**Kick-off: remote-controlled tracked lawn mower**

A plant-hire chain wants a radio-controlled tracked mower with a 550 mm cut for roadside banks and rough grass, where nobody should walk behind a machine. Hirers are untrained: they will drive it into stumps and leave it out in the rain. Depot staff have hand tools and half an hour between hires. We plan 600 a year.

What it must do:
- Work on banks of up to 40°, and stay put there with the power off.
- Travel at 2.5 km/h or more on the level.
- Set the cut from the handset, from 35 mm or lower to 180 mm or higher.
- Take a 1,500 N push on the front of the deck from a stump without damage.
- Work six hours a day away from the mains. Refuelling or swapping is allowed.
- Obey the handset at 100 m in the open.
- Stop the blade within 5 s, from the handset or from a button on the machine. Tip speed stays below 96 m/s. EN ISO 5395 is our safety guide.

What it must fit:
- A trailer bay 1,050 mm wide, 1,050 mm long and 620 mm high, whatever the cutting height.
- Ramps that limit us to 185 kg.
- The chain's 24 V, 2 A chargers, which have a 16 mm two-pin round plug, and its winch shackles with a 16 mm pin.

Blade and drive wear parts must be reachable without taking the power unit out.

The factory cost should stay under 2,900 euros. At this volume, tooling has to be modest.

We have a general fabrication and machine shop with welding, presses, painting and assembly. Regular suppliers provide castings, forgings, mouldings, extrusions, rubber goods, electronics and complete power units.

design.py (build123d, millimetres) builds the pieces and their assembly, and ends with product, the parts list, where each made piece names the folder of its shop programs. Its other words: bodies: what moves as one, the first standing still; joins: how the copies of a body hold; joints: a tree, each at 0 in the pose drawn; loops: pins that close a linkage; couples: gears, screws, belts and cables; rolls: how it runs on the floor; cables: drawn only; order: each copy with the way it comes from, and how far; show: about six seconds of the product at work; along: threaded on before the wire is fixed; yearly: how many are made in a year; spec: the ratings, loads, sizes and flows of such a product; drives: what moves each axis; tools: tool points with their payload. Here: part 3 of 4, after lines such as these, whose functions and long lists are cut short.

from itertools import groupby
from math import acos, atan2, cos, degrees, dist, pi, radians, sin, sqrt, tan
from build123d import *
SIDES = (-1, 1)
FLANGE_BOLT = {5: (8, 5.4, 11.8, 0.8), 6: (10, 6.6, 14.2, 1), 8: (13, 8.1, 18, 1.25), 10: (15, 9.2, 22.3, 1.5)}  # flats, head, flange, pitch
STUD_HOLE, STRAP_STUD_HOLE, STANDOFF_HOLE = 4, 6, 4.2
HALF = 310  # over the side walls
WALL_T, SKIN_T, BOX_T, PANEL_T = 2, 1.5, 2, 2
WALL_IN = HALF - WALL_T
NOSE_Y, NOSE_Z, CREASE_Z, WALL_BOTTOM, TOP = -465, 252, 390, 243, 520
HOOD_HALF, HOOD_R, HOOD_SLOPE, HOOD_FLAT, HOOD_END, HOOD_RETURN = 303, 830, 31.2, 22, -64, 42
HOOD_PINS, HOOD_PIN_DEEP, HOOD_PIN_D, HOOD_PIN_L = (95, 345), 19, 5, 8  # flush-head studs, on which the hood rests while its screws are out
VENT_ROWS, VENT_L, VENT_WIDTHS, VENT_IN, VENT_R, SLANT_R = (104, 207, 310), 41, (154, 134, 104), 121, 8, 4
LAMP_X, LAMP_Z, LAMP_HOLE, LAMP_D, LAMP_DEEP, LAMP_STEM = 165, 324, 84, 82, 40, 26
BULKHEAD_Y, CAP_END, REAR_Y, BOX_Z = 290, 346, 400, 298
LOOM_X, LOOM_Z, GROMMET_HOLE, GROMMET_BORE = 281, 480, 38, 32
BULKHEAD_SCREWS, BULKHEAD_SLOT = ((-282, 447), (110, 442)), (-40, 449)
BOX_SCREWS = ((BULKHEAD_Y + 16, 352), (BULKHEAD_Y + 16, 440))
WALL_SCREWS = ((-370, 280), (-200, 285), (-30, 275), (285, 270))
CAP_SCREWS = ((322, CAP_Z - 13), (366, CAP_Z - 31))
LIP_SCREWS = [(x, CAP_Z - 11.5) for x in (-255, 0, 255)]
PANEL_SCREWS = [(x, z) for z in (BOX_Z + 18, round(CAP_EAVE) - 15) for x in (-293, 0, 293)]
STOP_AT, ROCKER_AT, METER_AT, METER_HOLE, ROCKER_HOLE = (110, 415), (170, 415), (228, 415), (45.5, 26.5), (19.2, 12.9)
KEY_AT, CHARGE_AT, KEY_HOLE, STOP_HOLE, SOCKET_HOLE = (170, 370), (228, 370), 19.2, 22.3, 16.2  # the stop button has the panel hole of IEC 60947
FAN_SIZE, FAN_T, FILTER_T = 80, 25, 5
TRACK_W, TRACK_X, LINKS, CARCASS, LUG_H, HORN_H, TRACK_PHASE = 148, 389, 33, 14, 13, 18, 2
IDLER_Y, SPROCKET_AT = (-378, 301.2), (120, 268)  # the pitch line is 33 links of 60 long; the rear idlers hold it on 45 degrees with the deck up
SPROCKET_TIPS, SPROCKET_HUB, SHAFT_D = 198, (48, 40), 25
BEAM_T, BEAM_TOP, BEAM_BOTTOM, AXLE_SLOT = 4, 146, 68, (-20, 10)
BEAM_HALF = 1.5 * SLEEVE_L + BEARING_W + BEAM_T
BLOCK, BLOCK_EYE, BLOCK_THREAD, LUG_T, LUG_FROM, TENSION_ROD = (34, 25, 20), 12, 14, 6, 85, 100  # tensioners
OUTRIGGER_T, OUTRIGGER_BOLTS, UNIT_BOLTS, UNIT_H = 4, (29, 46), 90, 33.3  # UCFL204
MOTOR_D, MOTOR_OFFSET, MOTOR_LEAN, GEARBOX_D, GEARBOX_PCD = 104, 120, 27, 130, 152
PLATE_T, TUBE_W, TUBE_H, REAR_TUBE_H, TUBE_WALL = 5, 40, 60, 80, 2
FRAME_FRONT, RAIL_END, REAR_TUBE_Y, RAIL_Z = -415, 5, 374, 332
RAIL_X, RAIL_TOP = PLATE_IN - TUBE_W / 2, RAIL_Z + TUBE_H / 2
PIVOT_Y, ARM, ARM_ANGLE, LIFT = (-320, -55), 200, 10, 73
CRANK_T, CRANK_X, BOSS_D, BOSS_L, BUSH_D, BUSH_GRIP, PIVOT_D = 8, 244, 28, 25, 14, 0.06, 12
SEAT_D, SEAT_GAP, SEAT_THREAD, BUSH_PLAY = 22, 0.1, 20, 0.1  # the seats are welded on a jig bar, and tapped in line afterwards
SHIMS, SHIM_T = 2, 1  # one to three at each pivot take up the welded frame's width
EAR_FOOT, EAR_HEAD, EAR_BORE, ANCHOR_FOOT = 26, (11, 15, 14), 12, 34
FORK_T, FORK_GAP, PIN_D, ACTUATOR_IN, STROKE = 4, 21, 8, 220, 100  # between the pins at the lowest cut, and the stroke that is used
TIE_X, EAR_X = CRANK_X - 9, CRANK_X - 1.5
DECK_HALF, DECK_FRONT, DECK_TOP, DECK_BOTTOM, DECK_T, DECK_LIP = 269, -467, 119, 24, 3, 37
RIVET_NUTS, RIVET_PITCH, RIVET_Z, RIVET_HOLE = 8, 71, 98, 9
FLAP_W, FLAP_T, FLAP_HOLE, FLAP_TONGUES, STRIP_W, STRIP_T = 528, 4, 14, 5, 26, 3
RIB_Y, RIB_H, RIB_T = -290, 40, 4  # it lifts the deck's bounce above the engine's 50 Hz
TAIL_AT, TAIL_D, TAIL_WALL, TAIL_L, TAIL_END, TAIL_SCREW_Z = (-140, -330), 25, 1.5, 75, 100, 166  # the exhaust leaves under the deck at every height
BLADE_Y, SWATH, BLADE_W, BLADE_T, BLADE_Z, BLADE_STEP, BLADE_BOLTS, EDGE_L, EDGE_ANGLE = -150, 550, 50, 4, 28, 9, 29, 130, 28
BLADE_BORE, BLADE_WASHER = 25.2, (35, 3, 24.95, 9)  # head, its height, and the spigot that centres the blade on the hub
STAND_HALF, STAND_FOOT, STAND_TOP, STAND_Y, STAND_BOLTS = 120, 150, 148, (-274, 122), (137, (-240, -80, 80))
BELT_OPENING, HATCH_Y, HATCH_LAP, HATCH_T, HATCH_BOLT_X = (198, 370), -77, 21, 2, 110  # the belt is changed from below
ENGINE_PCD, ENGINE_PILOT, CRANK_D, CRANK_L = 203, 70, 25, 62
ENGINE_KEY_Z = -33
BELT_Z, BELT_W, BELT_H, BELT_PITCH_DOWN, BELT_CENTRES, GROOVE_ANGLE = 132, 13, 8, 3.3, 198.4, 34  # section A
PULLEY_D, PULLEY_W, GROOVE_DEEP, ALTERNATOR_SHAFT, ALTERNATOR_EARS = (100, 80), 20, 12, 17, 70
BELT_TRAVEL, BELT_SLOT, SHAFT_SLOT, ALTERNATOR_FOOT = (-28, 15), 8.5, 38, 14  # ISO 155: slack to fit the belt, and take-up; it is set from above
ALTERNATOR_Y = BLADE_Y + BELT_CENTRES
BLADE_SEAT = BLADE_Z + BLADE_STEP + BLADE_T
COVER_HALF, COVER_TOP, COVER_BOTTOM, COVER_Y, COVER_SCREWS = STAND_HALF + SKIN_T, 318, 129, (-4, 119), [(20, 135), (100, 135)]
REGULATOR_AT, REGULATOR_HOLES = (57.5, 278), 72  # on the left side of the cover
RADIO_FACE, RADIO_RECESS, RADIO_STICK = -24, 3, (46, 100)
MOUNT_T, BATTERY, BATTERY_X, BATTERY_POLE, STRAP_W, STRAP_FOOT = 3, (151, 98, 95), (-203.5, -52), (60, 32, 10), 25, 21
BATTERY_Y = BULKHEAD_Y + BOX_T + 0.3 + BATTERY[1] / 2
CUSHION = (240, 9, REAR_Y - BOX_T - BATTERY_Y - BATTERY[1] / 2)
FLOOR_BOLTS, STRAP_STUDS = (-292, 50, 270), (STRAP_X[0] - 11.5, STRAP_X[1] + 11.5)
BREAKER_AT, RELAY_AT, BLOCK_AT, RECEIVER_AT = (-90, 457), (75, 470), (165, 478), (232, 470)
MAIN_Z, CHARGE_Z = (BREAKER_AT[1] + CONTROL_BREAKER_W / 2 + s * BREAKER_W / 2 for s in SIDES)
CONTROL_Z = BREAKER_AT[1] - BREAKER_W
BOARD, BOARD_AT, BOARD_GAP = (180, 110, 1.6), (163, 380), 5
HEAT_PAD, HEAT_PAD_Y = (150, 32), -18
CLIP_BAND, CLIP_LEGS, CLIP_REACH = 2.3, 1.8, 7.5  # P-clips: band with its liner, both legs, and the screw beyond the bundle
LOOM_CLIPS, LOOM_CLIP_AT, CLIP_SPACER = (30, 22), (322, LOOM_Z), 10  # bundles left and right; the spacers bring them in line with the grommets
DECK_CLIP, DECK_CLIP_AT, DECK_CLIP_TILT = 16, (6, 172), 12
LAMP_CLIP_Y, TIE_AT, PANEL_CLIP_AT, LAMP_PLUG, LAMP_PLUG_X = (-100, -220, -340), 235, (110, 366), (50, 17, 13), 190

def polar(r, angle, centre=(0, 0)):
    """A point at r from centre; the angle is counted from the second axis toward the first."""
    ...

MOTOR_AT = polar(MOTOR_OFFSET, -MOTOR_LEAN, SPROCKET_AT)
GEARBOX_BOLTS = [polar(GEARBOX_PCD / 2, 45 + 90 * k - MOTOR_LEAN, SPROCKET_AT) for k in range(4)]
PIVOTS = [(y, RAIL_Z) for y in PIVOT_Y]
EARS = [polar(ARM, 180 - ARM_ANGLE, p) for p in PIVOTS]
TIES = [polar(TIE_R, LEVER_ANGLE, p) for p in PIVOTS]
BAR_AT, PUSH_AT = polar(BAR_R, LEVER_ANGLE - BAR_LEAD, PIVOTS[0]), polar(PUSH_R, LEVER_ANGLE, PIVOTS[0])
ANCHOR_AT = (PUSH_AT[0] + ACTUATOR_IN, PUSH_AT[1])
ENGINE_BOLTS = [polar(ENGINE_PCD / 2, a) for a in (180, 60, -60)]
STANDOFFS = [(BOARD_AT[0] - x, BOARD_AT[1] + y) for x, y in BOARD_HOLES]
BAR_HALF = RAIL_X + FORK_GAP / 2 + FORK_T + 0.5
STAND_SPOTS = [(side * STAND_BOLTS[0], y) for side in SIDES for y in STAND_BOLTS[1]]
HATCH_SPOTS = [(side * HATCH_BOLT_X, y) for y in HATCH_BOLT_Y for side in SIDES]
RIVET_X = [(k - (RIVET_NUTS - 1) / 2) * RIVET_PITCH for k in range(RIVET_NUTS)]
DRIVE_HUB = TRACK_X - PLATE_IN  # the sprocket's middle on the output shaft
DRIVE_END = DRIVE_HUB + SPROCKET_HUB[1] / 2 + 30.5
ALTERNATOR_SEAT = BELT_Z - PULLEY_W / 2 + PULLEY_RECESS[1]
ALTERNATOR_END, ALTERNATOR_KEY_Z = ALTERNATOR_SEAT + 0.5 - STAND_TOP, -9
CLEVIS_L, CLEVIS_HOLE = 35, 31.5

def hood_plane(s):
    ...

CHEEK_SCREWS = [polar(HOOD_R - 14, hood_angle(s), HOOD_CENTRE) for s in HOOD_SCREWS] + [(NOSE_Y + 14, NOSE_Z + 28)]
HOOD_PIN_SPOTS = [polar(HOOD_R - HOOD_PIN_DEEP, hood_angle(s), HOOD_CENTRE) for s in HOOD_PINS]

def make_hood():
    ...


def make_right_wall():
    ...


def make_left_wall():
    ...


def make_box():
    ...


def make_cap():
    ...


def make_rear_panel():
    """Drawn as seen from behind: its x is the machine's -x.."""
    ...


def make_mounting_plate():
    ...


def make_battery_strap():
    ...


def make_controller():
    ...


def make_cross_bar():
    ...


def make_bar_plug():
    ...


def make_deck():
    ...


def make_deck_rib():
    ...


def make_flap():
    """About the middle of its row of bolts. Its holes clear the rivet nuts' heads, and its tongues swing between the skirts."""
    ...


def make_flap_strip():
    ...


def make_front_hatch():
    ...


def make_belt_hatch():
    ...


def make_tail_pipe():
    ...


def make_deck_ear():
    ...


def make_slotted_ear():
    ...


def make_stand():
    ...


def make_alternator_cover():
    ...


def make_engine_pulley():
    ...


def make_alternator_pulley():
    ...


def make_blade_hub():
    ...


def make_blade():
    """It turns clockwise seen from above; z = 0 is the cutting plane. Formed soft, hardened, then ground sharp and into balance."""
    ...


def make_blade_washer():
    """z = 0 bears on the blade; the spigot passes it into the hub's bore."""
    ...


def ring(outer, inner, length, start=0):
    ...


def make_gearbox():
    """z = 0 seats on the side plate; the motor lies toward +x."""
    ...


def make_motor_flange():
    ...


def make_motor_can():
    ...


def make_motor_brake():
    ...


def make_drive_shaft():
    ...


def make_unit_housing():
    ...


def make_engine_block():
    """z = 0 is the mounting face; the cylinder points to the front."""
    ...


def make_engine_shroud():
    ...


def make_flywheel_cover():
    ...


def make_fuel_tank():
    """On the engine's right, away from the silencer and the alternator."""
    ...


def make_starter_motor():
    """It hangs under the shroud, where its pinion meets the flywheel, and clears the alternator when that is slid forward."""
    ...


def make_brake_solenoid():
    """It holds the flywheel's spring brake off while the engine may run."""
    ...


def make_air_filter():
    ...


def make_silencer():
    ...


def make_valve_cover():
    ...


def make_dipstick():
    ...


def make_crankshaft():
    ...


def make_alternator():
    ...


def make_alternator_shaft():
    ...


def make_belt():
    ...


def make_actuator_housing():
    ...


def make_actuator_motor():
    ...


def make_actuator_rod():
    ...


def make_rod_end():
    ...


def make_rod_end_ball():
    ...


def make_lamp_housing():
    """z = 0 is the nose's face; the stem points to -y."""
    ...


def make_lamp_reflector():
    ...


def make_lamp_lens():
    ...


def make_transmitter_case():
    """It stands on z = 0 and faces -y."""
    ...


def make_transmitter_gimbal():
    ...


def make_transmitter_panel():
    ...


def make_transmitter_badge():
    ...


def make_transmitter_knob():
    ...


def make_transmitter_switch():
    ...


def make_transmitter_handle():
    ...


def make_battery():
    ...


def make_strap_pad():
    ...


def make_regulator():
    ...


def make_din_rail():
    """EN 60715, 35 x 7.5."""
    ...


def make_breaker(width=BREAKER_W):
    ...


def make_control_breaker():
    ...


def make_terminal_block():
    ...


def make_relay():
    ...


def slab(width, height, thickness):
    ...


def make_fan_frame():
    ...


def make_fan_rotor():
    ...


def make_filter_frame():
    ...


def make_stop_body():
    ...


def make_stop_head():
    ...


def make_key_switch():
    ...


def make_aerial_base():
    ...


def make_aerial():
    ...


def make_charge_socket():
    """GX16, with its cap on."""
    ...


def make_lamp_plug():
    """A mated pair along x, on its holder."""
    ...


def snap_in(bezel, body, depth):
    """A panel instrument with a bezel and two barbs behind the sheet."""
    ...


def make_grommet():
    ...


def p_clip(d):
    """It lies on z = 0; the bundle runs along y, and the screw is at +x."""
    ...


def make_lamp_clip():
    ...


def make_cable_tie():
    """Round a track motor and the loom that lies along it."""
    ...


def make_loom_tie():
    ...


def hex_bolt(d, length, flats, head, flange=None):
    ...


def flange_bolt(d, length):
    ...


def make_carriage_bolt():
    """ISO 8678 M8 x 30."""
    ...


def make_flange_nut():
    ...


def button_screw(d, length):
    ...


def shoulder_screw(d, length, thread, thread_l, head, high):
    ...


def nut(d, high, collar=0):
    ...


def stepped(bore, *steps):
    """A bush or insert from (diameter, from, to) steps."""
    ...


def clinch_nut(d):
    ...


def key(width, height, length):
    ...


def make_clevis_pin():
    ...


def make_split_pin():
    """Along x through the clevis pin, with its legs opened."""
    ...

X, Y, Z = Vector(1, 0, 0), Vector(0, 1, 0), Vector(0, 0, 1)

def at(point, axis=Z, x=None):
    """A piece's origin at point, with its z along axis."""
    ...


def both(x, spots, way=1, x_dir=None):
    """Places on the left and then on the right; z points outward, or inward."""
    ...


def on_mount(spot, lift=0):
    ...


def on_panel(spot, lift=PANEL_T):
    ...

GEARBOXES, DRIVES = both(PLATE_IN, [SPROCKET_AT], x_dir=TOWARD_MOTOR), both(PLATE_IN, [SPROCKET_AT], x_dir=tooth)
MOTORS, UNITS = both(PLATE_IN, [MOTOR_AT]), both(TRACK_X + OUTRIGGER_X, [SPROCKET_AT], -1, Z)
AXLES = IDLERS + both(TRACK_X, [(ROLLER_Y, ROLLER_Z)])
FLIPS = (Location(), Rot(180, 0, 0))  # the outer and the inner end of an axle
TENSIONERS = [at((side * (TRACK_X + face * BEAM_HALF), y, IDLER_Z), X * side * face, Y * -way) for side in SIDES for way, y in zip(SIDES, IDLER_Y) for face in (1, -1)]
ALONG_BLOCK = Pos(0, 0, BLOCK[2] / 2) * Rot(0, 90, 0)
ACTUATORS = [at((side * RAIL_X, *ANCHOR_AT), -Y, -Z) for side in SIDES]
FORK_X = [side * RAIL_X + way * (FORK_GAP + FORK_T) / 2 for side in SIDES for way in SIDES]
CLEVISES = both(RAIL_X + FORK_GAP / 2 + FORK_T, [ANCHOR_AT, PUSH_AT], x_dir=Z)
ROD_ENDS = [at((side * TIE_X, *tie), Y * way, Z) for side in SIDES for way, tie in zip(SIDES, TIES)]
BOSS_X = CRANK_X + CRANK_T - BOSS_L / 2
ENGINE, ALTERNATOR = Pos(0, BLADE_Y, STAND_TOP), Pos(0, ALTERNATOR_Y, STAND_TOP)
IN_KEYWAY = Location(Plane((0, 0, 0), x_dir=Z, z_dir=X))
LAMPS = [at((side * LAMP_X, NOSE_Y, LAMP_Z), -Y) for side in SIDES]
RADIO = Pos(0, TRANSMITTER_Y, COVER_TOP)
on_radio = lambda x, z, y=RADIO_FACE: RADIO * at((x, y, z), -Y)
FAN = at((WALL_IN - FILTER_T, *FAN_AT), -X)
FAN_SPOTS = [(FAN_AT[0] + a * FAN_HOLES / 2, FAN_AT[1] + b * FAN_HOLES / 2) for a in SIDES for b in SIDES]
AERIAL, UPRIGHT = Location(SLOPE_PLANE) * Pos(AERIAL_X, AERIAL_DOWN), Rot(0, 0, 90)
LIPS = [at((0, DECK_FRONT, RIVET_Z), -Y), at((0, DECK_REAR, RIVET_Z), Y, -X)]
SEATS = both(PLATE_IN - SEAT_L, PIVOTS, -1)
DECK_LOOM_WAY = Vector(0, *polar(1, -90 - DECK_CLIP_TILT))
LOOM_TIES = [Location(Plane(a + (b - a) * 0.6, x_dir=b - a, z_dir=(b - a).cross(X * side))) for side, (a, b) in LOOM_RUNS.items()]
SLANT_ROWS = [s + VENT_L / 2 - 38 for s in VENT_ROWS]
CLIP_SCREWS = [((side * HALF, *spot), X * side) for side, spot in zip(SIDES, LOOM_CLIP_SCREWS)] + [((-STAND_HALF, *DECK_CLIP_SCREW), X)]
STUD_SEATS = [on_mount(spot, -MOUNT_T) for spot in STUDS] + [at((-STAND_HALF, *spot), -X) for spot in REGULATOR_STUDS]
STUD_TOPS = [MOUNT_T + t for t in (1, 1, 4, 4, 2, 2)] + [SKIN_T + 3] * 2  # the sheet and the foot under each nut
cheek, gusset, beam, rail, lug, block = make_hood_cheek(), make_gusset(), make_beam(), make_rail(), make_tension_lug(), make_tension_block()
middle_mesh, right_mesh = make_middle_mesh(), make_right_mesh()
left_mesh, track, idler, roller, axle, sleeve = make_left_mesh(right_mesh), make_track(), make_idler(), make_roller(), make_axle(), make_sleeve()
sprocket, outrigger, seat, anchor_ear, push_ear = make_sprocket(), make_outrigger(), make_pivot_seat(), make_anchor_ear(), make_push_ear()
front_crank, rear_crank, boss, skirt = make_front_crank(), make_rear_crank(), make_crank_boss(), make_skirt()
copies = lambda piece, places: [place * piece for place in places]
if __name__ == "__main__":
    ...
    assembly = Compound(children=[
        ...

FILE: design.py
        *copies(hex_bolt(10, 40, 16, 6.4), [t * Pos(0, 0, BLOCK[2]) for t in TENSIONERS]),  # Idler bolt
        *copies(stepped(0, (8, -TENSION_ROD, 0)), [t * ALONG_BLOCK * Pos(0, 0, TENSION_ROD + 10) for t in TENSIONERS]),  # Tension rod
        *copies(nut(8, 6.8), [t * ALONG_BLOCK * Pos(0, 0, LUG_FROM) * flip * Pos(0, 0, LUG_T / 2) for t in TENSIONERS for flip in FLIPS]),  # Tension nut
        *copies(flange_bolt(10, 20), [a * flip * Pos(0, 0, BEAM_HALF) for a in AXLES[4:] for flip in FLIPS]),  # Roller bolt
        *copies(make_gearbox(), GEARBOXES),  # Gearbox
        *copies(make_motor_flange(), MOTORS),  # Motor flange
        *copies(make_motor_can(), MOTORS),  # Motor can
        *copies(make_motor_brake(), MOTORS),  # Motor brake
        *copies(make_drive_shaft(), DRIVES),  # Drive shaft
        *copies(flange_bolt(8, 16), both(WALL_IN, GEARBOX_BOLTS)),  # Gearbox bolt
        *copies(key(8, 7, 32), [d * Pos(SHAFT_D / 2 - 4, 0, DRIVE_HUB) * IN_KEYWAY for d in DRIVES]),  # Sprocket key
        *copies(sprocket, [d * Pos(0, 0, DRIVE_HUB) for d in DRIVES]),  # Sprocket
        *copies(ring(24, 8.4, 2), [d * Pos(0, 0, DRIVE_END + 0.5) for d in DRIVES]),  # Shaft washer
        *copies(hex_bolt(8, 20, 13, 5.3), [d * Pos(0, 0, DRIVE_END + 2.5) for d in DRIVES]),  # Shaft bolt
        *copies(outrigger, [at((side * TRACK_X, *SPROCKET_AT), Z, X * side) for side in SIDES]),  # Outrigger
        *copies(make_unit_housing(), UNITS),  # Outer bearing housing
        *copies(ring(47, 28.4, 17, 6.5), UNITS),  # Outer bearing outer ring
        *copies(ring(28.2, 20, 31, UNIT_H - 31), UNITS),  # Outer bearing inner ring
        *copies(flange_bolt(10, 30), [u * Pos(way * UNIT_BOLTS / 2, 0, -OUTRIGGER_T) * FLIPS[1] for u in UNITS for way in SIDES]),  # Outer bearing bolt
        *copies(nut(10, 8.4, 3), [u * Pos(way * UNIT_BOLTS / 2, 0, 12) for u in UNITS for way in SIDES]),  # Outer bearing nut
        *copies(flange_bolt(8, 20), [Pos(side * (TRACK_X + OUTRIGGER_BOLTS[0]), SPROCKET_AT[0] + way * OUTRIGGER_BOLTS[1], BEAM_TOP + OUTRIGGER_T) for side in SIDES for way in SIDES]),  # Outrigger bolt
        *copies(nut(8, 6.8, 2.4), [at((side * (TRACK_X + OUTRIGGER_BOLTS[0]), SPROCKET_AT[0] + way * OUTRIGGER_BOLTS[1], BEAM_TOP - BEAM_T), -Z) for side in SIDES for way in SIDES]),  # Outrigger nut
        *copies(track, [Pos(side * TRACK_X, 0, 0) for side in SIDES]),  # Track
        *copies(front_crank, [Pos(side * (CRANK_X + CRANK_T / 2), *PIVOTS[0]) for side in SIDES]),  # Front crank
        *copies(rear_crank, [Pos(side * (CRANK_X + CRANK_T / 2), *PIVOTS[1]) for side in SIDES]),  # Rear crank
        *copies(boss, both(BOSS_X, PIVOTS)),  # Crank boss
        *copies(stepped(PIVOT_D + BUSH_PLAY, (BUSH_D + BUSH_GRIP, -11, 0), (20, 0, 1)), [b * flip * Pos(0, 0, BOSS_L / 2) for b in both(BOSS_X, PIVOTS) for flip in FLIPS]),  # Pivot bush
        *copies(ring(18, PIVOT_D, SHIM_T), [s * Pos(0, 0, k * SHIM_T) for s in SEATS for k in range(SHIMS)]),  # Pivot shim
        *copies(shoulder_screw(PIVOT_D, 30, 10, 16, 18, 8), SEATS),  # Pivot screw
        Pos(0, *BAR_AT) * make_cross_bar(),  # Cross bar-1
        *copies(make_bar_plug(), both(BAR_HALF, [BAR_AT])),  # Bar plug
        *copies(push_ear, [Pos(x, *PUSH_AT) for x in FORK_X]),  # Push ear
        *copies(make_actuator_housing(), ACTUATORS),  # Actuator housing
        *copies(make_actuator_motor(), ACTUATORS),  # Actuator motor
        *copies(make_actuator_rod(), ACTUATORS),  # Actuator rod
        *copies(make_clevis_pin(), CLEVISES),  # Clevis pin
        *copies(ring(16, 8.4, 1.6), [c * Pos(0, 0, -FORK_GAP - 2 * FORK_T - 1.6) for c in CLEVISES]),  # Clevis washer
        *copies(make_split_pin(), [c * Pos(0, 0, -CLEVIS_HOLE) for c in CLEVISES]),  # Split pin
        *copies(make_rod_end(), ROD_ENDS),  # Rod end
        *copies(make_rod_end_ball(), ROD_ENDS),  # Rod end ball
        *copies(stepped(0, (10, -210, 0)), [at((side * TIE_X, sum(t[0] for t in TIES) / 2 + 105, TIES[0][1]), Y) for side in SIDES]),  # Tie rod
        *copies(nut(10, 5), [r * Pos(0, 0, -48) for r in ROD_ENDS]),  # Jam nut
        *copies(ring(20, 10.5, 2), both(CRANK_X, TIES, -1)),  # Tie washer
        *copies(hex_bolt(10, 30, 16, 6.4), both(TIE_X - 7, TIES, -1)),  # Tie bolt
        *copies(nut(10, 5), both(CRANK_X + CRANK_T, TIES)),  # Tie nut
        Location() * make_deck(),  # Deck-1
        *copies(skirt, [Pos(0, 0, (DECK_TOP + DECK_BOTTOM) / 2) * Rot(0, 90 - 90 * side, 0) for side in SIDES]),  # Skirt
        Pos(0, RIB_Y, DECK_TOP - DECK_T - RIB_H / 2) * make_deck_rib(),  # Deck rib-1
        *copies(make_deck_ear(), [Pos(side * (EAR_X - CRANK_T / 2), *EARS[0]) for side in SIDES]),  # Deck ear
        *copies(make_slotted_ear(), [Pos(side * (EAR_X - CRANK_T / 2), *EARS[1]) for side in SIDES]),  # Slotted ear
        *copies(stepped(10 + BUSH_PLAY, (EAR_BORE + BUSH_GRIP, -6, 0), (18, 0, 1)), both(EAR_X, EARS[:1])),  # Ear bush
        *copies(shoulder_screw(10, 10, 8, 13, 16, 7), both(CRANK_X, EARS, -1)),  # Ear screw
        *copies(nut(8, 4), both(CRANK_X + CRANK_T, EARS)),  # Ear nut
        *copies(stepped(6, (13, 0, 1.5), (RIVET_HOLE, -11.2, 0), (11.5, -DECK_T - 1.5, -DECK_T)), [lip * Pos(x, 0) for lip in LIPS for x in RIVET_X]),  # Rivet nut
        *copies(make_flap(), LIPS),  # Flap
        *copies(make_flap_strip(), [lip * Pos(0, 0, FLAP_T) for lip in LIPS]),  # Flap strip
        *copies(flange_bolt(6, 20), [lip * Pos(x, 0, FLAP_T + STRIP_T) for lip in LIPS for x in RIVET_X]),  # Flap bolt
        Location() * make_stand(),  # Engine stand-1

        *copies(clinch_nut(6), [Pos(x, y, DECK_TOP + DECK_T) for x, y in STAND_SPOTS]),  # Stand nut
        *copies(flange_bolt(6, 12), [at((x, y, DECK_TOP - DECK_T), -Z) for x, y in STAND_SPOTS]),  # Stand bolt
        Pos(0, 0, DECK_TOP - DECK_T - HATCH_T) * make_belt_hatch(),  # Belt hatch-1
        Pos(0, 0, DECK_TOP - DECK_T - HATCH_T) * make_front_hatch(),  # Front hatch-1
        *copies(clinch_nut(6), [Pos(x, y, DECK_TOP) for x, y in HATCH_SPOTS]),  # Hatch nut
        *copies(flange_bolt(6, 10), [at((x, y, DECK_TOP - DECK_T - HATCH_T), -Z) for x, y in HATCH_SPOTS]),  # Hatch bolt
        ENGINE * make_engine_block(),  # Engine block-1
        ENGINE * make_engine_shroud(),  # Engine shroud-1
        ENGINE * make_flywheel_cover(),  # Flywheel cover-1
        ENGINE * make_starter_motor(),  # Starter motor-1
        ENGINE * make_brake_solenoid(),  # Brake solenoid-1
        ENGINE * make_fuel_tank(),  # Fuel tank-1
        ENGINE * make_air_filter(),  # Air filter-1
        ENGINE * make_silencer(),  # Silencer-1
        ENGINE * make_valve_cover(),  # Valve cover-1
        ENGINE * make_dipstick(),  # Dipstick-1
        ENGINE * make_crankshaft(),  # Crankshaft-1
        Pos(*TAIL_AT, TAIL_END) * make_tail_pipe(),  # Tail pipe-1
        at((TAIL_AT[0], TAIL_AT[1] - TAIL_D / 2, TAIL_SCREW_Z), -Y) * button_screw(4, 8),  # Tail pipe screw-1
        *copies(flange_bolt(8, 20), [ENGINE * at((x, y, -DECK_T), -Z) for x, y in ENGINE_BOLTS]),  # Engine bolt
        ENGINE * Pos(CRANK_D / 2 - 4, 0, ENGINE_KEY_Z) * IN_KEYWAY * key(8, 7, 50),  # Blade key-1
        Pos(0, BLADE_Y, BELT_Z) * make_engine_pulley(),  # Engine pulley-1
        Pos(0, BLADE_Y, BLADE_SEAT) * make_blade_hub(),  # Blade hub-1
        Pos(0, BLADE_Y, BLADE_Z) * make_blade(),  # Blade-1
        *copies(flange_bolt(8, 16), [at((side * BLADE_BOLTS, BLADE_Y, BLADE_SEAT - BLADE_T), -Z) for side in SIDES]),  # Blade bolt
        Pos(0, BLADE_Y, BLADE_SEAT - BLADE_T) * make_blade_washer(),  # Blade washer-1
        at((0, BLADE_Y, BLADE_SEAT - BLADE_T - BLADE_WASHER[1]), -Z) * hex_bolt(9.525, 69.85, 14.3, 6),  # Centre bolt-1
        ALTERNATOR * make_alternator(),  # Alternator-1
        ALTERNATOR * make_alternator_shaft(),  # Alternator shaft-1
        *copies(make_carriage_bolt(), [ALTERNATOR * at((side * ALTERNATOR_EARS, 0, -DECK_T), -Z) for side in SIDES]),  # Alternator bolt
        *copies(make_flange_nut(), [ALTERNATOR * Pos(side * ALTERNATOR_EARS, 0, ALTERNATOR_FOOT) for side in SIDES]),  # Alternator nut
        ALTERNATOR * Pos(ALTERNATOR_SHAFT / 2 - 3, 0, ALTERNATOR_KEY_Z) * IN_KEYWAY * key(5, 5, 12),  # Alternator key-1
        Pos(0, ALTERNATOR_Y, BELT_Z) * make_alternator_pulley(),  # Alternator pulley-1
        at((0, ALTERNATOR_Y, ALTERNATOR_SEAT), -Z) * ring(24, 6.4, 1.5),  # Pulley washer-1
        at((0, ALTERNATOR_Y, ALTERNATOR_SEAT - 1.5), -Z) * hex_bolt(6, 16, 10, 4),  # Pulley bolt-1
        Pos(0, BLADE_Y, BELT_Z) * make_belt(),  # V-belt-1
        Location() * make_alternator_cover(),  # Alternator cover-1
        *copies(button_screw(5, 8), both(COVER_HALF, COVER_SCREWS)),  # Cover screw
        *copies(clinch_nut(5), both(STAND_HALF - DECK_T, COVER_SCREWS, -1)),  # Cover nut
        at((-COVER_HALF, *DECK_CLIP_AT), -X, DECK_LOOM_WAY.cross(-X)) * p_clip(DECK_CLIP),  # Deck clip-1
        at((-COVER_HALF, *REGULATOR_AT), -X) * make_regulator(),  # Regulator-1
        Location() * make_box(),  # Box-1
        *copies(clinch_nut(5), both(WALL_IN - BOX_T, BOX_SCREWS, -1) + [at((x, REAR_Y - BOX_T, z), -Y) for x, z in PANEL_SCREWS[:3]] + [at((x, BULKHEAD_Y + BOX_T, z), Y) for x, z in LIP_SCREWS]),  # Box nut
        *copies(make_grommet(), [at((side * LOOM_X, BULKHEAD_Y, LOOM_Z), -Y) for side in SIDES]),  # Grommet
        Location() * make_mounting_plate(),  # Mounting plate-1
        *copies(clinch_nut(5), [on_mount(spot) for spot in BULKHEAD_SCREWS]),  # Plate nut
        *copies(button_screw(5, 10), [at((x, BULKHEAD_Y, z), -Y) for x, z in BULKHEAD_SCREWS]),  # Bulkhead screw
        *copies(stepped(0, (4, 0, 15)), STUD_SEATS),  # Stud
        *copies(nut(4, 3.2, 1.8), [place * Pos(0, 0, top) for place, top in zip(STUD_SEATS, STUD_TOPS)]),  # Stud nut
        *copies(stepped(3, (STANDOFF_HOLE, 0, MOUNT_T + BOARD_GAP)), [on_mount(spot, -MOUNT_T) for spot in STANDOFFS]),  # Standoff
        on_mount(BOARD_AT) * Pos(0, HEAT_PAD_Y) * slab(*HEAT_PAD, BOARD_GAP),  # Thermal pad-1
        on_mount(BOARD_AT, BOARD_GAP) * make_controller(),  # Controller-1
        *copies(button_screw(3, 6), [on_mount(spot, BOARD_GAP + BOARD[2]) for spot in STANDOFFS]),  # Board screw
        on_mount(BREAKER_AT) * UPRIGHT * make_din_rail(),  # DIN rail-1
        *copies(make_breaker(), [on_mount((BREAKER_AT[0], z)) * UPRIGHT for z in (MAIN_Z, CHARGE_Z)]),  # Breaker
        on_mount((BREAKER_AT[0], CONTROL_Z)) * UPRIGHT * make_control_breaker(),  # Control breaker-1
        on_mount(BLOCK_AT) * make_terminal_block(),  # Distribution block-1
        on_mount(RELAY_AT) * make_relay(),  # Main relay-1
        on_mount(RECEIVER_AT) * slab(27, 47, 14),  # Receiver-1
        *copies(make_battery(), [Pos(x, BATTERY_Y, BOX_Z + BOX_T) for x in BATTERY_X]),  # Battery
        at((sum(BATTERY_X) / 2 - 10, REAR_Y - BOX_T, BOX_Z + 9), -Y) * slab(*CUSHION),  # Battery cushion-1
        Pos(0, BATTERY_Y, 0) * make_battery_strap(),  # Battery strap-1
        Pos(0, BATTERY_Y, 0) * make_strap_pad(),  # Strap pad-1
        *copies(stepped(0, (6, 0, 12)), [Pos(x, BATTERY_Y, BOX_Z) for x in STRAP_STUDS]),  # Strap stud
        *copies(nut(6, 5.2, 1.8), [Pos(x, BATTERY_Y, BOX_Z + BOX_T + SKIN_T) for x in STRAP_STUDS]),  # Strap nut
        *copies(flange_bolt(6, 90), [Pos(x, REAR_TUBE_Y, BOX_Z + BOX_T) for x in FLOOR_BOLTS]),  # Floor bolt
        *copies(nut(6, 5.2, 1.8), [at((x, REAR_TUBE_Y, BOX_Z - REAR_TUBE_H), -Z) for x in FLOOR_BOLTS]),  # Floor nut
        Location() * make_left_wall(),  # Left wall-1
        Location() * make_right_wall(),  # Right wall-1
        *copies(button_screw(5, 8), both(HALF, WALL_SCREWS + BOX_SCREWS)),  # Wall screw
        *copies(clinch_nut(5), both(WALL_IN, CAP_SCREWS, -1)),  # Wall nut
        *copies(stepped(0, (HOOD_PIN_D, 0, HOOD_PIN_L)), both(HALF, HOOD_PIN_SPOTS, -1)),  # Hood pin
        *copies(ring(10, 5.3, CLIP_SPACER), [at(Vector(spot) - way * WALL_T, -way) for spot, way in CLIP_SCREWS[:2]]),  # Clip spacer
        at((CLIP_SPACER - WALL_IN, *LOOM_CLIP_AT), X, -Z) * p_clip(LOOM_CLIPS[0]),  # Left loom clip-1
        at((WALL_IN - CLIP_SPACER, *LOOM_CLIP_AT), -X, -Z) * p_clip(LOOM_CLIPS[1]),  # Right loom clip-1
        *copies(button_screw(5, 25), [at(spot, way) for spot, way in CLIP_SCREWS[:2]]),  # Loom clip screw
        at(*CLIP_SCREWS[2]) * button_screw(5, 12),  # Clip screw-1
        *copies(nut(5, 4.7, 1.5), [at(Vector(spot) - way * (t + CLIP_LEGS), -way) for (spot, way), t in zip(CLIP_SCREWS, (WALL_T + CLIP_SPACER, WALL_T + CLIP_SPACER, SKIN_T))]),  # Clip nut
        *copies(make_lamp_clip(), [Pos(side * RAIL_X, y, RAIL_TOP) for side in SIDES for y in LAMP_CLIP_Y] + [at((PANEL_CLIP_AT[0], REAR_Y, PANEL_CLIP_AT[1]), -Y, Z)]),  # Lamp clip
        *copies(make_lamp_plug(), [Pos(side * LAMP_PLUG_X, FRAME_FRONT + TUBE_W / 2, RAIL_TOP) for side in SIDES]),  # Lamp plug
        *copies(make_cable_tie(), [Pos(side * TIE_AT, *MOTOR_AT) for side in SIDES]),  # Cable tie
        *copies(make_loom_tie(), LOOM_TIES),  # Loom tie
        FAN * Pos(0, 0, -FILTER_T) * make_filter_frame(),  # Filter frame-1
        FAN * stepped(0, (FAN_SIZE - 6, -FILTER_T, -1)),  # Filter mat-1
        FAN * make_fan_frame(),  # Fan frame-1
        FAN * make_fan_rotor(),  # Fan rotor-1
        *copies(button_screw(4, 40), both(HALF, FAN_SPOTS)[4:]),  # Fan screw
        *copies(nut(4, 3.2, 1.8), both(WALL_IN - FILTER_T - FAN_T, FAN_SPOTS, -1)[4:]),  # Fan nut
        Location() * make_cap(),  # Cap-1
        *copies(clinch_nut(5), [at((x, REAR_Y, z), -Y) for x, z in PANEL_SCREWS[3:]]),  # Cap nut
        *copies(button_screw(5, 8), both(HALF + SKIN_T, CAP_SCREWS) + [at((x, BULKHEAD_Y - SKIN_T, z), -Y) for x, z in LIP_SCREWS]),  # Cap screw
        AERIAL * make_aerial_base(),  # Aerial base-1
        AERIAL * make_aerial(),  # Aerial-1
        AERIAL * ring(21, 16, 3, -SKIN_T - 3),  # Aerial nut-1
        on_panel(KEY_AT) * make_key_switch(),  # Key switch-1
        on_panel(KEY_AT) * ring(25, 19, 3, -PANEL_T - 3),  # Key switch nut-1
        on_panel(CHARGE_AT) * make_charge_socket(),  # Charge socket-1
        on_panel(CHARGE_AT) * ring(21, 16, 3, -PANEL_T - 3),  # Charge socket nut-1
        on_panel((0, 0), 0) * make_rear_panel(),  # Rear panel-1
        *copies(button_screw(5, 8), [on_panel(spot) for spot in PANEL_SCREWS[:3]] + [on_panel(spot, PANEL_T + SKIN_T) for spot in PANEL_SCREWS[3:]]),  # Panel screw
        on_panel(STOP_AT) * make_stop_body(),  # Stop button body-1
        on_panel(STOP_AT) * make_stop_head(),  # Stop button head-1
        on_panel(STOP_AT) * ring(29, 22, 6, -PANEL_T - 6),  # Stop button nut-1
        on_panel(STOP_AT) * Pos(0, 0, -47) * slab(30, 40, 30),  # Stop button contacts-1
        on_panel(ROCKER_AT) * snap_in((21, 15, 3), (19, 12.7), 17),  # Lamp switch-1
        on_panel(METER_AT) * snap_in((48, 29, 2), (45.3, 26.3), 20),  # Voltmeter-1
        Location() * make_hood(),  # Hood-1
        *copies(cheek, [Pos(-WALL_IN, 0, 0), Pos(HOOD_HALF, 0, 0)]),  # Hood cheek
        *copies(middle_mesh, [Location(hood_plane(s + VENT_L / 2)) for s in VENT_ROWS]),  # Middle mesh
        *copies(left_mesh, [Location(hood_plane(s)) for s in SLANT_ROWS]),  # Left mesh
        *copies(right_mesh, [Location(hood_plane(s)) for s in SLANT_ROWS]),  # Right mesh
        *copies(flange_bolt(5, 8), both(HALF, CHEEK_SCREWS)),  # Hood screw
        *copies(make_lamp_housing(), LAMPS),  # Lamp housing
        *copies(make_lamp_reflector(), LAMPS),  # Lamp reflector
        *copies(make_lamp_lens(), LAMPS),  # Lamp lens
        *copies(nut(8, 6.8, 2.4), [at((side * LAMP_X, NOSE_Y + LAMP_STEM, NOSE_Z), -Z) for side in SIDES]),  # Lamp nut
        RADIO * make_transmitter_case(),  # Transmitter case-1
        RADIO * Pos(0, 2.5 - RADIO_FACE, 0) * make_transmitter_handle(),  # Transmitter handle-1
        on_radio(0, 108) * make_transmitter_panel(),  # Transmitter panel-1
        on_radio(0, 174, -21) * make_transmitter_badge(),  # Transmitter badge-1
        *copies(make_transmitter_gimbal(), [on_radio(side * RADIO_STICK[0], RADIO_STICK[1]) for side in SIDES]),  # Transmitter stick
        *copies(make_transmitter_knob(), [on_radio(side * 10, 143) for side in SIDES]),  # Transmitter knob
        *copies(make_transmitter_switch(), [on_radio(side * 53, 141, RADIO_FACE + RADIO_RECESS) for side in SIDES] + [RADIO * at((side * 75.67, 0, 153.53), Vector(side * cos(radians(38)), 0, sin(radians(38)))) for side in SIDES]),  # Transmitter switch
    ])


def n(name, *numbers):
    return [f"{name}-{k}" for k in numbers]


def every(name, count):
    return n(name, *range(1, count + 1))


def made(name, material, finish):
    return {name: {"folder": name.lower().replace(" ", "_"), "material": material, "finish": finish}}


def unit(what, parts):
    """The pieces of one bought unit: name: (material, finish, grams, threads...)."""
    return {name: {"bought": what, "material": p[0], "finish": p[1], "grams": p[2], **({"threads": list(p[3:])} if p[3:] else {})} for name, p in parts.items()}


def thread(male, d, pitch, start, end):
    return {"male": male, "d": d, "pitch": pitch, "from": list(start), "to": list(end)}


def flanged(name, d, length, grams, lock="serrated", finish="zinc steel"):
    pitch = FLANGE_BOLT[d][3]
    return unit(f"hex flange bolt M{d} x {length}, class 8.8, zinc plated, DIN 6921, {lock}", {name: ("steel, class 8.8", finish, grams, thread(True, d, pitch, (0, 0, -2 * pitch), (0, 0, -length)))})


def patched(name, d, length, grams):
    return unit(f"hexagon bolt M{d} x {length}, class 8.8, with locking patch DIN 267-28", {name: ("steel, class 8.8", "zinc steel", grams, thread(True, d, FLANGE_BOLT[d][3], (0, 0, 0), (0, 0, -length)))})


def put(names, way=Z, travel=40):
    return {"put": [names] if isinstance(names, str) else names, "from": list(way), "travel": travel}


def hinge(name, on, moves, point, axis=X, **more):
    return {"name": name, "type": "hinge", "on": on, "moves": moves, "at": list(point), "axis": list(axis), **more}


RED, BLACK, S235, DC01 = "#d4142c paint", "#15161b paint", "mild steel S235", "steel DC01"
PIECES = {}
for names, material, finish in (
    (("Hood", "Left wall", "Right wall", "Box", "Cap", "Rear panel"), DC01, RED),
    (("Alternator cover",), DC01, BLACK),
    (("Hood cheek", "Front tube", "Rail", "Rear tube", "Crush sleeve", "Left side plate", "Right side plate", "Gusset", "Track beam", "Tension lug", "Pivot seat", "Anchor ear", "Engine stand", "Tow eye"), S235, RED),
    (("Deck", "Skirt", "Deck ear", "Front crank", "Rear crank", "Crank boss", "Cross bar", "Push ear", "Outrigger", "Belt hatch", "Front hatch", "Slotted ear", "Deck rib", "Flap strip"), S235, BLACK),
    (("Flap",), "rubber NR", "black rubber"),
    (("Tail pipe",), "stainless steel 304", "stainless steel"),
    (("Idler", "Roller", "Sprocket"), "ductile iron", BLACK),
    (("Axle", "Blade hub", "Blade washer"), "steel C45", "blackened steel"),
    (("Sleeve", "Tension block"), S235, "blackened steel"),
    (("Battery strap",), DC01, "zinc steel"),
    (("Engine pulley", "Alternator pulley"), "aluminium 6061-T6", "aluminium"),
    (("Mounting plate",), "aluminium 5052-H32", "aluminium"),
    (("Blade",), "alloy steel 42CrMo4", BLACK),
    (("Controller",), "FR4", "green"),
):
    for name in names:
        PIECES |= made(name, material, finish)
# The button head screws that have no lock nut, and the tension rods, go in with threadlocker, which is not listed
for standard, names in {
    "ISO4017 M10x30": ("Tie bolt",), "ISO4035 M8": ("Ear nut",), "STUD M6x12": ("Strap stud",), "STUD M5x8": ("Hood pin",), "ISO7380 M5x12": ("Clip screw",), "ISO7380 M5x25": ("Loom clip screw",), "ISO7380 M4x8": ("Tail pipe screw",),
    f"ROD M8x{TENSION_ROD}": ("Tension rod",), "ROD M10x210": ("Tie rod",), "ISO4032 M8": ("Tension nut",), "ISO4035 M10": ("Jam nut", "Tie nut"), "ISO7089 M10": ("Tie washer",), "ISO7089 M8": ("Clevis washer",),
    "ISO7040 M10": ("Outer bearing nut",), "ISO7040 M8": ("Outrigger nut", "Lamp nut"), "ISO7040 M6": ("Floor nut", "Strap nut"), "ISO7040 M5": ("Clip nut",), "ISO10511 M4": ("Stud nut", "Fan nut"),
    "ISO7380 M5x8": ("Cover screw", "Wall screw", "Cap screw", "Panel screw"), "ISO7380 M5x10": ("Bulkhead screw",), "ISO7380 M4x40": ("Fan screw",), "ISO7380 M3x6": ("Board screw",),
    "CLINCH M6": ("Stand nut", "Hatch nut"), "CLINCH M5": ("Cover nut", "Box nut", "Plate nut", "Cap nut", "Wall nut"), "STUD M4x15": ("Stud",), "STANDOFF M3x8": ("Standoff",),
}.items():
    PIECES |= {name: {"bought": standard} for name in names}
for entry in (
    flanged("Roller bolt", 10, 20, 27), flanged("Outer bearing bolt", 10, 30, 33), flanged("Outrigger bolt", 8, 20, 17), flanged("Engine bolt", 8, 20, 17), flanged("Stand bolt", 6, 12, 7.5),
    flanged("Floor bolt", 6, 90, 23), flanged("Gearbox bolt", 8, 16, 15.5), flanged("Blade bolt", 8, 16, 15.5), flanged("Hatch bolt", 6, 10, 7),
    flanged("Flap bolt", 6, 20, 9, "with locking patch"), flanged("Hood screw", 5, 8, 3.7, finish="yellow zinc steel"),
    unit("cup head bolt with short square neck M8 x 30, ISO 8678, class 8.8, zinc plated", {"Alternator bolt": ("steel, class 8.8", "zinc steel", 19, thread(True, 8, 1.25, (0, 0, -6), (0, 0, -30)))}),
    unit("serrated flange nut M8, class 8, zinc plated, DIN 6923", {"Alternator nut": ("steel", "zinc steel", 7.5, thread(False, 8, 1.25, (0, 0, 0), (0, 0, 8)))}),
    unit("shim ring 12 x 18 x 1, steel, DIN 988", {"Pivot shim": ("steel", "bright steel", 1.1)}),
    unit("aluminium round spacer M5 x 10, plain, outside 10", {"Clip spacer": ("aluminium", "aluminium", 1.5)}),
    patched("Idler bolt", 10, 40, 32), patched("Shaft bolt", 8, 20, 12), patched("Pulley bolt", 6, 16, 5),
    unit("rubber track 148 x 60 x 33 with steel cords and links", {"Track": ("rubber NR", "#34363c rubber", 11340)}),
    unit("brushed DC gear motor 24 V 800 W, 3000 rpm, spur gearbox 36:1, with spring-applied brake and hand release", {
        "Gearbox": ("aluminium", "dark grey paint", 2400, *[thread(False, 8, 1.25, (*polar(GEARBOX_PCD / 2, a), 0), (*polar(GEARBOX_PCD / 2, a), -12)) for a in (45, 135, 225, 315)]),
        "Motor flange": ("aluminium", "aluminium", 220), "Motor can": ("steel", "black paint", 3100), "Motor brake": ("aluminium", "aluminium", 670),
        "Drive shaft": ("steel", "bright steel", 630, thread(False, 8, 1.25, (0, 0, DRIVE_END), (0, 0, DRIVE_END - 20)))}),
    unit("sealed ball bearing 6204-2RS, 20 x 47 x 14", {"Wheel bearing inner ring": ("bearing steel", "bright steel", 33), "Wheel bearing outer ring": ("bearing steel", "bright steel", 73)}),
    unit("two-bolt flanged ball bearing UCFL 204 with grub screws", {"Outer bearing housing": ("cast iron", "black paint", 300), "Outer bearing outer ring": ("bearing steel", "bright steel", 88), "Outer bearing inner ring": ("bearing steel", "bright steel", 72)}),
    unit("bore circlip DIN 472 47 x 1.75, groove 49.5 x 1.85", {"Circlip": ("spring steel", "blackened steel", 7)}),
    unit("parallel key DIN6885 A 8 x 7 x 32, steel C45", {"Sprocket key": ("steel C45", "bright steel", 13)}),
    unit("parallel key DIN6885 A 8 x 7 x 50, steel C45", {"Blade key": ("steel C45", "bright steel", 21)}),
    unit("parallel key DIN6885 A 5 x 5 x 12, steel C45", {"Alternator key": ("steel C45", "bright steel", 2)}),
    unit("large or penny washer ISO7093 M8, 24 x 2, zinc steel", {"Shaft washer": ("steel", "zinc steel", 6)}),
    unit("large or penny washer M6, 24 x 1.5, zinc steel", {"Pulley washer": ("steel", "zinc steel", 5)}),
    unit("hexagon bolt 3/8-24 UNF x 2 3/4, grade 8, with locking patch", {"Centre bolt": ("steel", "zinc steel", 46, thread(True, 9.525, 1.058, (0, 0, -40), (0, 0, -69.85)))}),
    unit("flanged plain bush 12 x 14 x 12, flange 20, plastic", {"Pivot bush": ("filled pa6 with solid lubricant", "dark grey plastic", 1)}),
    unit("flanged plain bush 10 x 12 x 7, flange 18, plastic", {"Ear bush": ("filled pa6 with solid lubricant", "dark grey plastic", 0.6)}),
    unit("shoulder screw 12 x 30, M10, ISO 7379, 12.9, with locking patch", {"Pivot screw": ("alloy steel 12.9", "blackened steel", 49, thread(True, 10, 1.5, (0, 0, -3), (0, 0, -16)))}),
    unit("shoulder screw 10 x 10, M8, ISO 7379, 12.9", {"Ear screw": ("alloy steel 12.9", "blackened steel", 20, thread(True, 8, 1.25, (0, 0, -2.8), (0, 0, -13)))}),
    unit("electric linear actuator 24 V, 2500 N, holds 4500 N at rest, 5 mm/s, stroke 110, self-locking, with adjustable end switches and plug-in lead", {
        "Actuator housing": ("aluminium and zinc", "aluminium", 560), "Actuator motor": ("steel", "aluminium", 380), "Actuator rod": ("stainless steel", "chrome", 300)}),
    unit("clevis pin ISO2341 B 8 x 35, 2 mm cross hole, quenched and tempered, zinc-plated", {"Clevis pin": ("steel C45", "zinc steel", 17)}),
    unit("steel split pin 2 x 16 to ISO 1234, its legs bent open", {"Split pin": ("mild steel", "zinc steel", 0.4)}),
    unit("female rod end M10, right-hand, bore 10, 14 kN", {"Rod end": ("zinc steel", "zinc steel", 55, thread(False, 10, 1.5, (0, 0, -43), (0, 0, -23))), "Rod end ball": ("bearing steel", "chrome", 17)}),
    unit("steel rivet nut M6 with flat head, for a 9 mm hole", {"Rivet nut": ("zinc steel", "zinc steel", 4.3, thread(False, 6, 1, (0, 0, -4.7), (0, 0, -11.2)))}),
    unit("ribbed end plug for round tube 22 x 3", {"Bar plug": ("LDPE", "black plastic", 2)}),
    unit("vertical-shaft four-stroke petrol engine 224 cc, 4.5 kW, governed to 3000 rpm, automatic choke, 24 V electric start with start relay and no rope, 24 V ignition relay, spring-applied 5 N m flywheel brake with 24 V release solenoid, 1.5 L tank", {
        "Engine block": ("aluminium", "aluminium", 9700, *[thread(False, 8, 1.25, (*spot, 0), (*spot, 22)) for spot in ENGINE_BOLTS]),
        "Engine shroud": ("PP", "dark red plastic", 700), "Flywheel cover": ("PA6", "black plastic", 550), "Fuel tank": ("HDPE", "black plastic", 550),
        "Air filter": ("PP", "black plastic", 650), "Valve cover": ("steel", "zinc steel", 170), "Dipstick": ("PA6", "orange plastic", 30),
        "Silencer": ("steel", "dark grey paint", 950, thread(False, 4, 0.7, *[(TAIL_AT[0], TAIL_AT[1] - BLADE_Y - TAIL_D / 2 + TAIL_WALL + y, TAIL_SCREW_Z - STAND_TOP) for y in (0.3, 5)])),
        "Starter motor": ("steel", "black paint", 900), "Brake solenoid": ("steel", "zinc steel", 220),
        "Crankshaft": ("steel", "bright steel", 650, thread(False, 9.525, 1.058, (0, 0, -CRANK_L), (0, 0, 30 - CRANK_L)))}),
    unit("permanent-magnet alternator 28 V 2200 W at 3750 rpm", {
        "Alternator": ("aluminium", "aluminium", 4100),
        "Alternator shaft": ("steel", "bright steel", 240, thread(False, 6, 1, (0, 0, ALTERNATOR_END), (0, 0, ALTERNATOR_END + 18)))}),
    unit("cogged V-belt AX, 13 x 8, inside length 650", {"V-belt": ("rubber", "black rubber", 75)}),
    unit("push-in rubber cable grommet, hole 38, bore 32, sheet 2", {"Grommet": ("rubber", "black rubber", 5)}),
    unit("silicone thermal gap pad 150 x 32, 6 thick and squeezed to 5, 3 W/mK, self-adhesive", {"Thermal pad": ("silicone", "grey rubber", 55)}),
    unit("self-adhesive EPDM foam strip 9 wide, 240 long, 12 thick and squeezed to 7.7", {"Battery cushion": ("foam", "black rubber", 4)}),
    unit("self-adhesive EPDM foam strip 20 wide, 420 long, 5 thick and squeezed to 3.5", {"Strap pad": ("foam", "black rubber", 6)}),
    *[unit(f"rubber-lined steel cable clamp for a {d} mm bundle and one M5 screw", {name: ("zinc steel", "black rubber", grams)})
      for name, d, grams in (("Left loom clip", LOOM_CLIPS[0], 14), ("Right loom clip", LOOM_CLIPS[1], 11), ("Deck clip", DECK_CLIP, 8.5))],
    unit("self-adhesive nylon clip for a 5 mm cable", {"Lamp clip": ("PA6", "black plastic", 0.6)}),
    unit("cable tie 4.8 x 430, nylon, 220 N", {"Cable tie": ("PA6", "black plastic", 2.6)}),
    unit("cable tie 4.8 x 120, nylon, 220 N, trimmed", {"Loom tie": ("PA6", "black plastic", 0.7)}),
    unit("sealed keyed two-pole in-line connector pair 24 V 10 A on a self-adhesive holder", {"Lamp plug": ("PA6", "black plastic", 12)}),
    unit("potted MOSFET rectifier and constant-voltage charge regulator 28 V 80 A", {"Regulator": ("aluminium", "aluminium", 260)}),
    unit("top-hat rail EN 60715, 35 x 7.5, 92 long", {"DIN rail": ("steel", "zinc steel", 30)}),
    unit("DC circuit breaker, one pole, 100 A, 27 wide, with clip for a 35 mm rail", {"Breaker": ("PA6", "white plastic", 170)}),
    unit("DC circuit breaker, one pole, 4 A, 18 wide, with clip for a 35 mm rail", {"Control breaker": ("PA6", "white plastic", 110)}),
    unit("distribution block, one pole, five ways, 160 A", {"Distribution block": ("PA6", "light grey plastic", 150)}),
    unit("power relay 24 V coil, 200 A", {"Main relay": ("PA6", "black plastic", 190)}),
    unit("radio receiver 2.4 GHz, 8 channels on one PPM lead, 5 V, with fail-safe, aerial socket and adhesive back", {"Receiver": ("ABS", "black plastic", 15)}),
    unit("sealed through-hole stub aerial 2.4 GHz for a 16 mm hole, with coaxial lead", {
        "Aerial base": ("brass", "chrome", 40, thread(True, 16, 1, (0, 0, -0.5), (0, 0, -10))), "Aerial": ("ABS", "black plastic", 2), "Aerial nut": ("brass", "chrome", 4, thread(False, 16, 1, (0, 0, -SKIN_T), (0, 0, -SKIN_T - 3)))}),
    unit("GX aviation connector, 16 mm panel socket, 2 pins, 125 V, 7 A, with cap", {
        "Charge socket": ("zinc", "chrome", 14, thread(True, 16, 1, (0, 0, -0.5), (0, 0, -9))), "Charge socket nut": ("brass", "chrome", 3, thread(False, 16, 1, (0, 0, -PANEL_T), (0, 0, -PANEL_T - 3)))}),
    unit("splash filter for an 80 mm fan, with open-cell mat", {"Filter frame": ("ABS", "black plastic", 10), "Filter mat": ("open-cell foam", "dark grey rubber", 1)}),
    unit("sealed lead-acid traction battery 6-DZM-12, 12 V 12 Ah, with M5 screw terminals", {"Battery": ("ABS", "#1f5f5c plastic", 3800)}),
    unit("cooling fan 80 mm, 24 V 2 W", {"Fan frame": ("pbt, glass-filled", "black plastic", 44), "Fan rotor": ("pbt, glass-filled", "dark grey plastic", 30)}),
    unit("key switch 19 mm, 24 V 5 A, with key", {"Key switch": ("zinc", "chrome", 45, thread(True, 19, 1, (0, 0, -0.5), (0, 0, -16))), "Key switch nut": ("brass", "chrome", 5, thread(False, 19, 1, (0, 0, -PANEL_T), (0, 0, -PANEL_T - 3)))}),
    unit("latching mushroom emergency stop for a 22 mm hole, 1 NC, 24 V 6 A", {
        "Stop button body": ("pa6", "yellow plastic", 14, thread(True, 22, 1.5, (0, 0, -13), (0, 0, -0.5))), "Stop button head": ("pa6", "red plastic", 14),
        "Stop button nut": ("pa6", "grey plastic", 4, thread(False, 22, 1.5, (0, 0, -PANEL_T - 6), (0, 0, -PANEL_T))), "Stop button contacts": ("pa6", "grey plastic", 28)}),
    unit("snap-in rocker switch 24 V 6 A", {"Lamp switch": ("PA6", "black plastic", 5)}),
    unit("snap-in panel voltmeter 8 to 60 V", {"Voltmeter": ("ABS", "black plastic", 20)}),
    unit("expanded steel mesh 11 x 6 x 0.8, cut and rolled for a middle vent", {"Middle mesh": (DC01, "#b8323f paint", 30)}),
    unit("expanded steel mesh 11 x 6 x 0.8, cut and rolled for a left vent", {"Left mesh": (DC01, "#b8323f paint", 27)}),
    unit("expanded steel mesh 11 x 6 x 0.8, cut and rolled for a right vent", {"Right mesh": (DC01, "#b8323f paint", 27)}),
    unit("round LED headlamp 82 mm, 24 V 9 W, M8 stem", {
        "Lamp housing": ("aluminium", "black paint", 150, thread(True, 8, 1.25, (0, NOSE_Z + SKIN_T - LAMP_Z, -LAMP_STEM), (0, NOSE_Z + SKIN_T - LAMP_Z - 13, -LAMP_STEM))),
        "Lamp reflector": ("PC", "chrome", 25), "Lamp lens": ("PC", "clear", 25)}),
    unit("radio transmitter 2.4 GHz, 8 channels, with its own cells", {
        "Transmitter case": ("ABS", "#d3d6dc plastic", 400), "Transmitter handle": ("steel", "chrome", 25), "Transmitter panel": ("ABS", "#232838 plastic", 10), "Transmitter badge": ("ABS", "#232838 plastic", 1),
        "Transmitter stick": ("ABS", "black plastic", 30), "Transmitter knob": ("ABS", "black plastic", 2), "Transmitter switch": ("brass", "chrome", 3)}),
):
    PIECES |= entry
for name in ("Track", "V-belt", "Grommet", "Circlip", "Cable tie", "Loom tie"):
    PIECES[name]["flexible"] = True
PIECES["Rivet nut"]["set"] = True

HAND = {-1: "left", 1: "right"}
WHEELS = [f"{HAND[side]} {end} idler" for side in SIDES for end in ("front", "rear")] + [f"{HAND[side]} roller" for side in SIDES]
WHEEL_COPIES = every("Idler", 4) + every("Roller", 2)
ENGINE_PARTS = [f"{name}-1" for name in ("Engine block", "Engine shroud", "Flywheel cover", "Starter motor", "Brake solenoid", "Fuel tank", "Air filter", "Silencer", "Valve cover", "Dipstick")]
RADIO_PARTS = [f"Transmitter {name}-1" for name in ("case", "handle", "panel", "badge")] + every("Transmitter stick", 2) + every("Transmitter knob", 2) + every("Transmitter switch", 4)
MESHES = every("Middle mesh", 3) + every("Left mesh", 3) + every("Right mesh", 3)
crank_parts = lambda k: [f"Crank boss-{k}", *n("Pivot bush", 2 * k - 1, 2 * k), f"Ear screw-{k}", f"Ear nut-{k}", f"Rod end ball-{k}", f"Tie washer-{k}", f"Tie bolt-{k}", f"Tie nut-{k}"]

BODIES = {
    "frame": ["Front tube-1"],
    "front cranks": [*every("Front crank", 2), "Cross bar-1", *every("Bar plug", 2), *every("Push ear", 4), *crank_parts(1), *crank_parts(3), *n("Clevis pin", 2, 4), *n("Clevis washer", 2, 4), *n("Split pin", 2, 4)],
    "deck": ["Deck-1", *every("Skirt", 2), "Deck rib-1", *every("Deck ear", 2), *every("Slotted ear", 2), *every("Ear bush", 2),
             *every("Rivet nut", 2 * RIVET_NUTS), *every("Flap", 2), *every("Flap strip", 2), *every("Flap bolt", 2 * RIVET_NUTS), "Engine stand-1", *every("Stand nut", 6), *every("Stand bolt", 6),
             *ENGINE_PARTS, *every("Engine bolt", 3), "Tail pipe-1", "Tail pipe screw-1", "Alternator-1", *every("Alternator bolt", 2), *every("Alternator nut", 2), "V-belt-1", "Alternator cover-1", *every("Cover screw", 4), *every("Cover nut", 4),
             "Belt hatch-1", "Front hatch-1", *every("Hatch nut", 8), *every("Hatch bolt", 8), "Deck clip-1", "Clip screw-1", "Clip nut-3", "Regulator-1", *n("Stud", 7, 8), *n("Stud nut", 7, 8), *RADIO_PARTS],
    "blade": ["Crankshaft-1", "Blade key-1", "Engine pulley-1", "Blade hub-1", "Blade-1", *every("Blade bolt", 2), "Blade washer-1", "Centre bolt-1"],
    "alternator rotor": ["Alternator shaft-1", "Alternator key-1", "Alternator pulley-1", "Pulley washer-1", "Pulley bolt-1"],
}
JOINTS = [
    hinge("lift", "frame", "front cranks", (0, *PIVOTS[0]), range=[0, LIFT], holds_by=["Actuator housing-1", "Actuator rod-1"]),
    hinge("deck", "front cranks", "deck", (0, *EARS[0]), range=[-LIFT, 0]),
    hinge("blade", "deck", "blade", (0, BLADE_Y, BELT_Z), -Z),
    hinge("alternator", "deck", "alternator rotor", (0, ALTERNATOR_Y, BELT_Z), -Z),
]

# The blade and the alternator share the engine's torque. The flywheel brake and 2 N m of drag stop their 0.05 kg m2 in 2.2 s
LOOPS, DRIVEN = [], [{"joint": "blade", "by": ["Engine block-1", "Crankshaft-1"], "rated": 12.5, "peak": 14, "speed": 3000 * 6, "brake": True}]
COUPLES = [{"follows": "alternator", "drive": "blade", "ratio": PULLEY_D[0] / PULLEY_D[1], "between": ["Engine pulley-1", "Alternator pulley-1"], "belt": "V-belt-1"}]
for k, (name, copy, axle_at) in enumerate(zip(WHEELS, WHEEL_COPIES, AXLES), 1):
    BODIES[name] = [copy, *n("Wheel bearing outer ring", 2 * k - 1, 2 * k), *n("Circlip", 2 * k - 1, 2 * k)]
    JOINTS.append(hinge(name, "frame", name, axle_at.position))
    hand = name.split()[0]
    number = 1 + (hand == "right")
    COUPLES.append({"follows": name, "drive": f"{hand} track", "between": [f"Sprocket-{number}", copy], "belt": f"Track-{number}"})
for k, side in enumerate(SIDES, 1):
    hand = HAND[side]
    BODIES |= {
        f"{hand} sprocket": [f"{name}-{k}" for name in ("Sprocket", "Drive shaft", "Sprocket key", "Outer bearing inner ring", "Shaft washer", "Shaft bolt")],
        f"{hand} rear crank": [f"Rear crank-{k}", *crank_parts(2 * k)],
        f"{hand} tie rod": [f"Tie rod-{k}", *n("Rod end", 2 * k - 1, 2 * k), *n("Jam nut", 2 * k - 1, 2 * k)],
        f"{hand} actuator": [f"Actuator housing-{k}", f"Actuator motor-{k}"],
        f"{hand} actuator rod": [f"Actuator rod-{k}"],
    }
    JOINTS += [
        hinge(f"{hand} track", "frame", f"{hand} sprocket", (side * TRACK_X, *SPROCKET_AT)),
        hinge(f"{hand} rear crank", "frame", f"{hand} rear crank", (side * BOSS_X, *PIVOTS[1])),
        hinge(f"{hand} tie rod", "front cranks", f"{hand} tie rod", (side * TIE_X, *TIES[0])),
        hinge(f"{hand} actuator swing", "frame", f"{hand} actuator", (side * RAIL_X, *ANCHOR_AT)),
        {"name": f"{hand} actuator", "type": "slide", "on": f"{hand} actuator", "moves": f"{hand} actuator rod", "at": [side * RAIL_X, *PUSH_AT], "axis": [0, -1, 0], "range": [0, STROKE]},
    ]
    LOOPS += [
        {"between": ["deck", f"{hand} rear crank"], "type": "slot", "along": [0, 1, 0], "at": [side * (EAR_X - CRANK_T / 2), *EARS[1]], "axis": [1, 0, 0]},
        {"between": [f"{hand} tie rod", f"{hand} rear crank"], "at": [side * TIE_X, *TIES[1]], "axis": [1, 0, 0]},
        {"between": [f"{hand} actuator rod", "front cranks"], "at": [side * RAIL_X, *PUSH_AT], "axis": [1, 0, 0]},
    ]
    # 800 W at 3000 rpm is 2.55 N m; through 36:1 at 85% that is 78 N m at 83 rpm, or 3 km/h
    # An actuator has no brake, but its screw locks itself
    # At the lowest cut a push of 1500 N on the deck pulls each with 2100 N, and the tracks' peak of 2300 N with 3300 N
    DRIVEN += [{"joint": f"{hand} track", "by": [f"Gearbox-{k}", f"Drive shaft-{k}"], "rated": 78, "peak": 110, "speed": 500, "brake": True},
               {"joint": f"{hand} actuator", "by": [f"Actuator housing-{k}", f"Actuator rod-{k}"], "rated": 2500, "peak": 2500, "speed": 5, "brake": True}]

# Welds are MIG; the mesh is tack welded
JOINS = [["Hood-1", other, "weld"] for other in every("Hood cheek", 2) + MESHES]
JOINS += [["Deck-1", other, "weld"] for other in every("Skirt", 2) + every("Deck ear", 2) + every("Slotted ear", 2) + ["Deck rib-1"]] + [["Deck rib-1", other, "weld"] for other in every("Skirt", 2)]
JOINS += [["Rear tube-1", other, "weld"] for other in every("Crush sleeve", 3) + ["Tow eye-1"]]
JOINS += [["Cross bar-1", other, "weld"] for other in every("Front crank", 2) + every("Push ear", 4)]
for k, plate in enumerate(("Left side plate-1", "Right side plate-1"), 1):
    JOINS += [[plate, other, "weld"] for other in [f"Rail-{k}", "Rear tube-1", f"Track beam-{k}", *n("Gusset", 2 * k - 1, 2 * k)]]
    JOINS += [[f"Rail-{k}", other, "weld"] for other in ["Front tube-1", *n("Pivot seat", 2 * k - 1, 2 * k), *n("Anchor ear", 2 * k - 1, 2 * k)]]
    JOINS += [[f"Track beam-{k}", other, "weld"] for other in n("Tension lug", *range(4 * k - 3, 4 * k + 1))]
    JOINS += [[f"Front crank-{k}", f"Crank boss-{2 * k - 1}", "weld"], [f"Rear crank-{k}", f"Crank boss-{2 * k}", "weld"], [f"Bar plug-{k}", "Cross bar-1", "press"]]
    JOINS += [[f"Grommet-{k}", "Box-1", "snap"], [f"Breaker-{k}", "DIN rail-1", "snap"], [f"Cable tie-{k}", f"Motor can-{k}", "tie"], [f"Lamp plug-{k}", "Front tube-1", "glue"]]
    JOINS += [[clip, f"Rail-{k}", "glue"] for clip in n("Lamp clip", 3 * k - 2, 3 * k - 1, 3 * k)]
for k in range(1, 13):
    JOINS += [[f"Wheel bearing outer ring-{k}", WHEEL_COPIES[(k - 1) // 2], "press"]]
JOINS += [[f"Pivot bush-{k}", f"Crank boss-{(k + 1) // 2}", "press"] for k in range(1, 9)] + [[f"Ear bush-{k}", f"Deck ear-{k}", "press"] for k in (1, 2)]
for inserts, sheet in ((every("Stand nut", 6) + every("Cover nut", 4), "Engine stand-1"), (every("Hatch nut", 8), "Deck-1"), (every("Box nut", 10) + every("Strap stud", 2), "Box-1"),
                       (every("Cap nut", 3), "Rear panel-1"), (n("Wall nut", 1, 2) + n("Hood pin", 1, 2), "Left wall-1"), (n("Wall nut", 3, 4) + n("Hood pin", 3, 4), "Right wall-1"),
                       (every("Plate nut", 2) + every("Stud", 6) + every("Standoff", 6), "Mounting plate-1"), (n("Stud", 7, 8), "Alternator cover-1")):
    JOINS += [[insert, sheet, "press"] for insert in inserts]
JOINS += [[name, "Deck-1", "crimp"] for name in every("Rivet nut", 2 * RIVET_NUTS)]
JOINS += [["Receiver-1", "Mounting plate-1", "glue"], ["Thermal pad-1", "Mounting plate-1", "glue"], ["Battery cushion-1", "Box-1", "glue"], ["Strap pad-1", "Battery strap-1", "glue"], ["Control breaker-1", "DIN rail-1", "snap"],
          ["Lamp switch-1", "Rear panel-1", "snap"], ["Voltmeter-1", "Rear panel-1", "snap"], ["Lamp clip-7", "Rear panel-1", "glue"], ["Transmitter case-1", "Alternator cover-1", "rests"]]
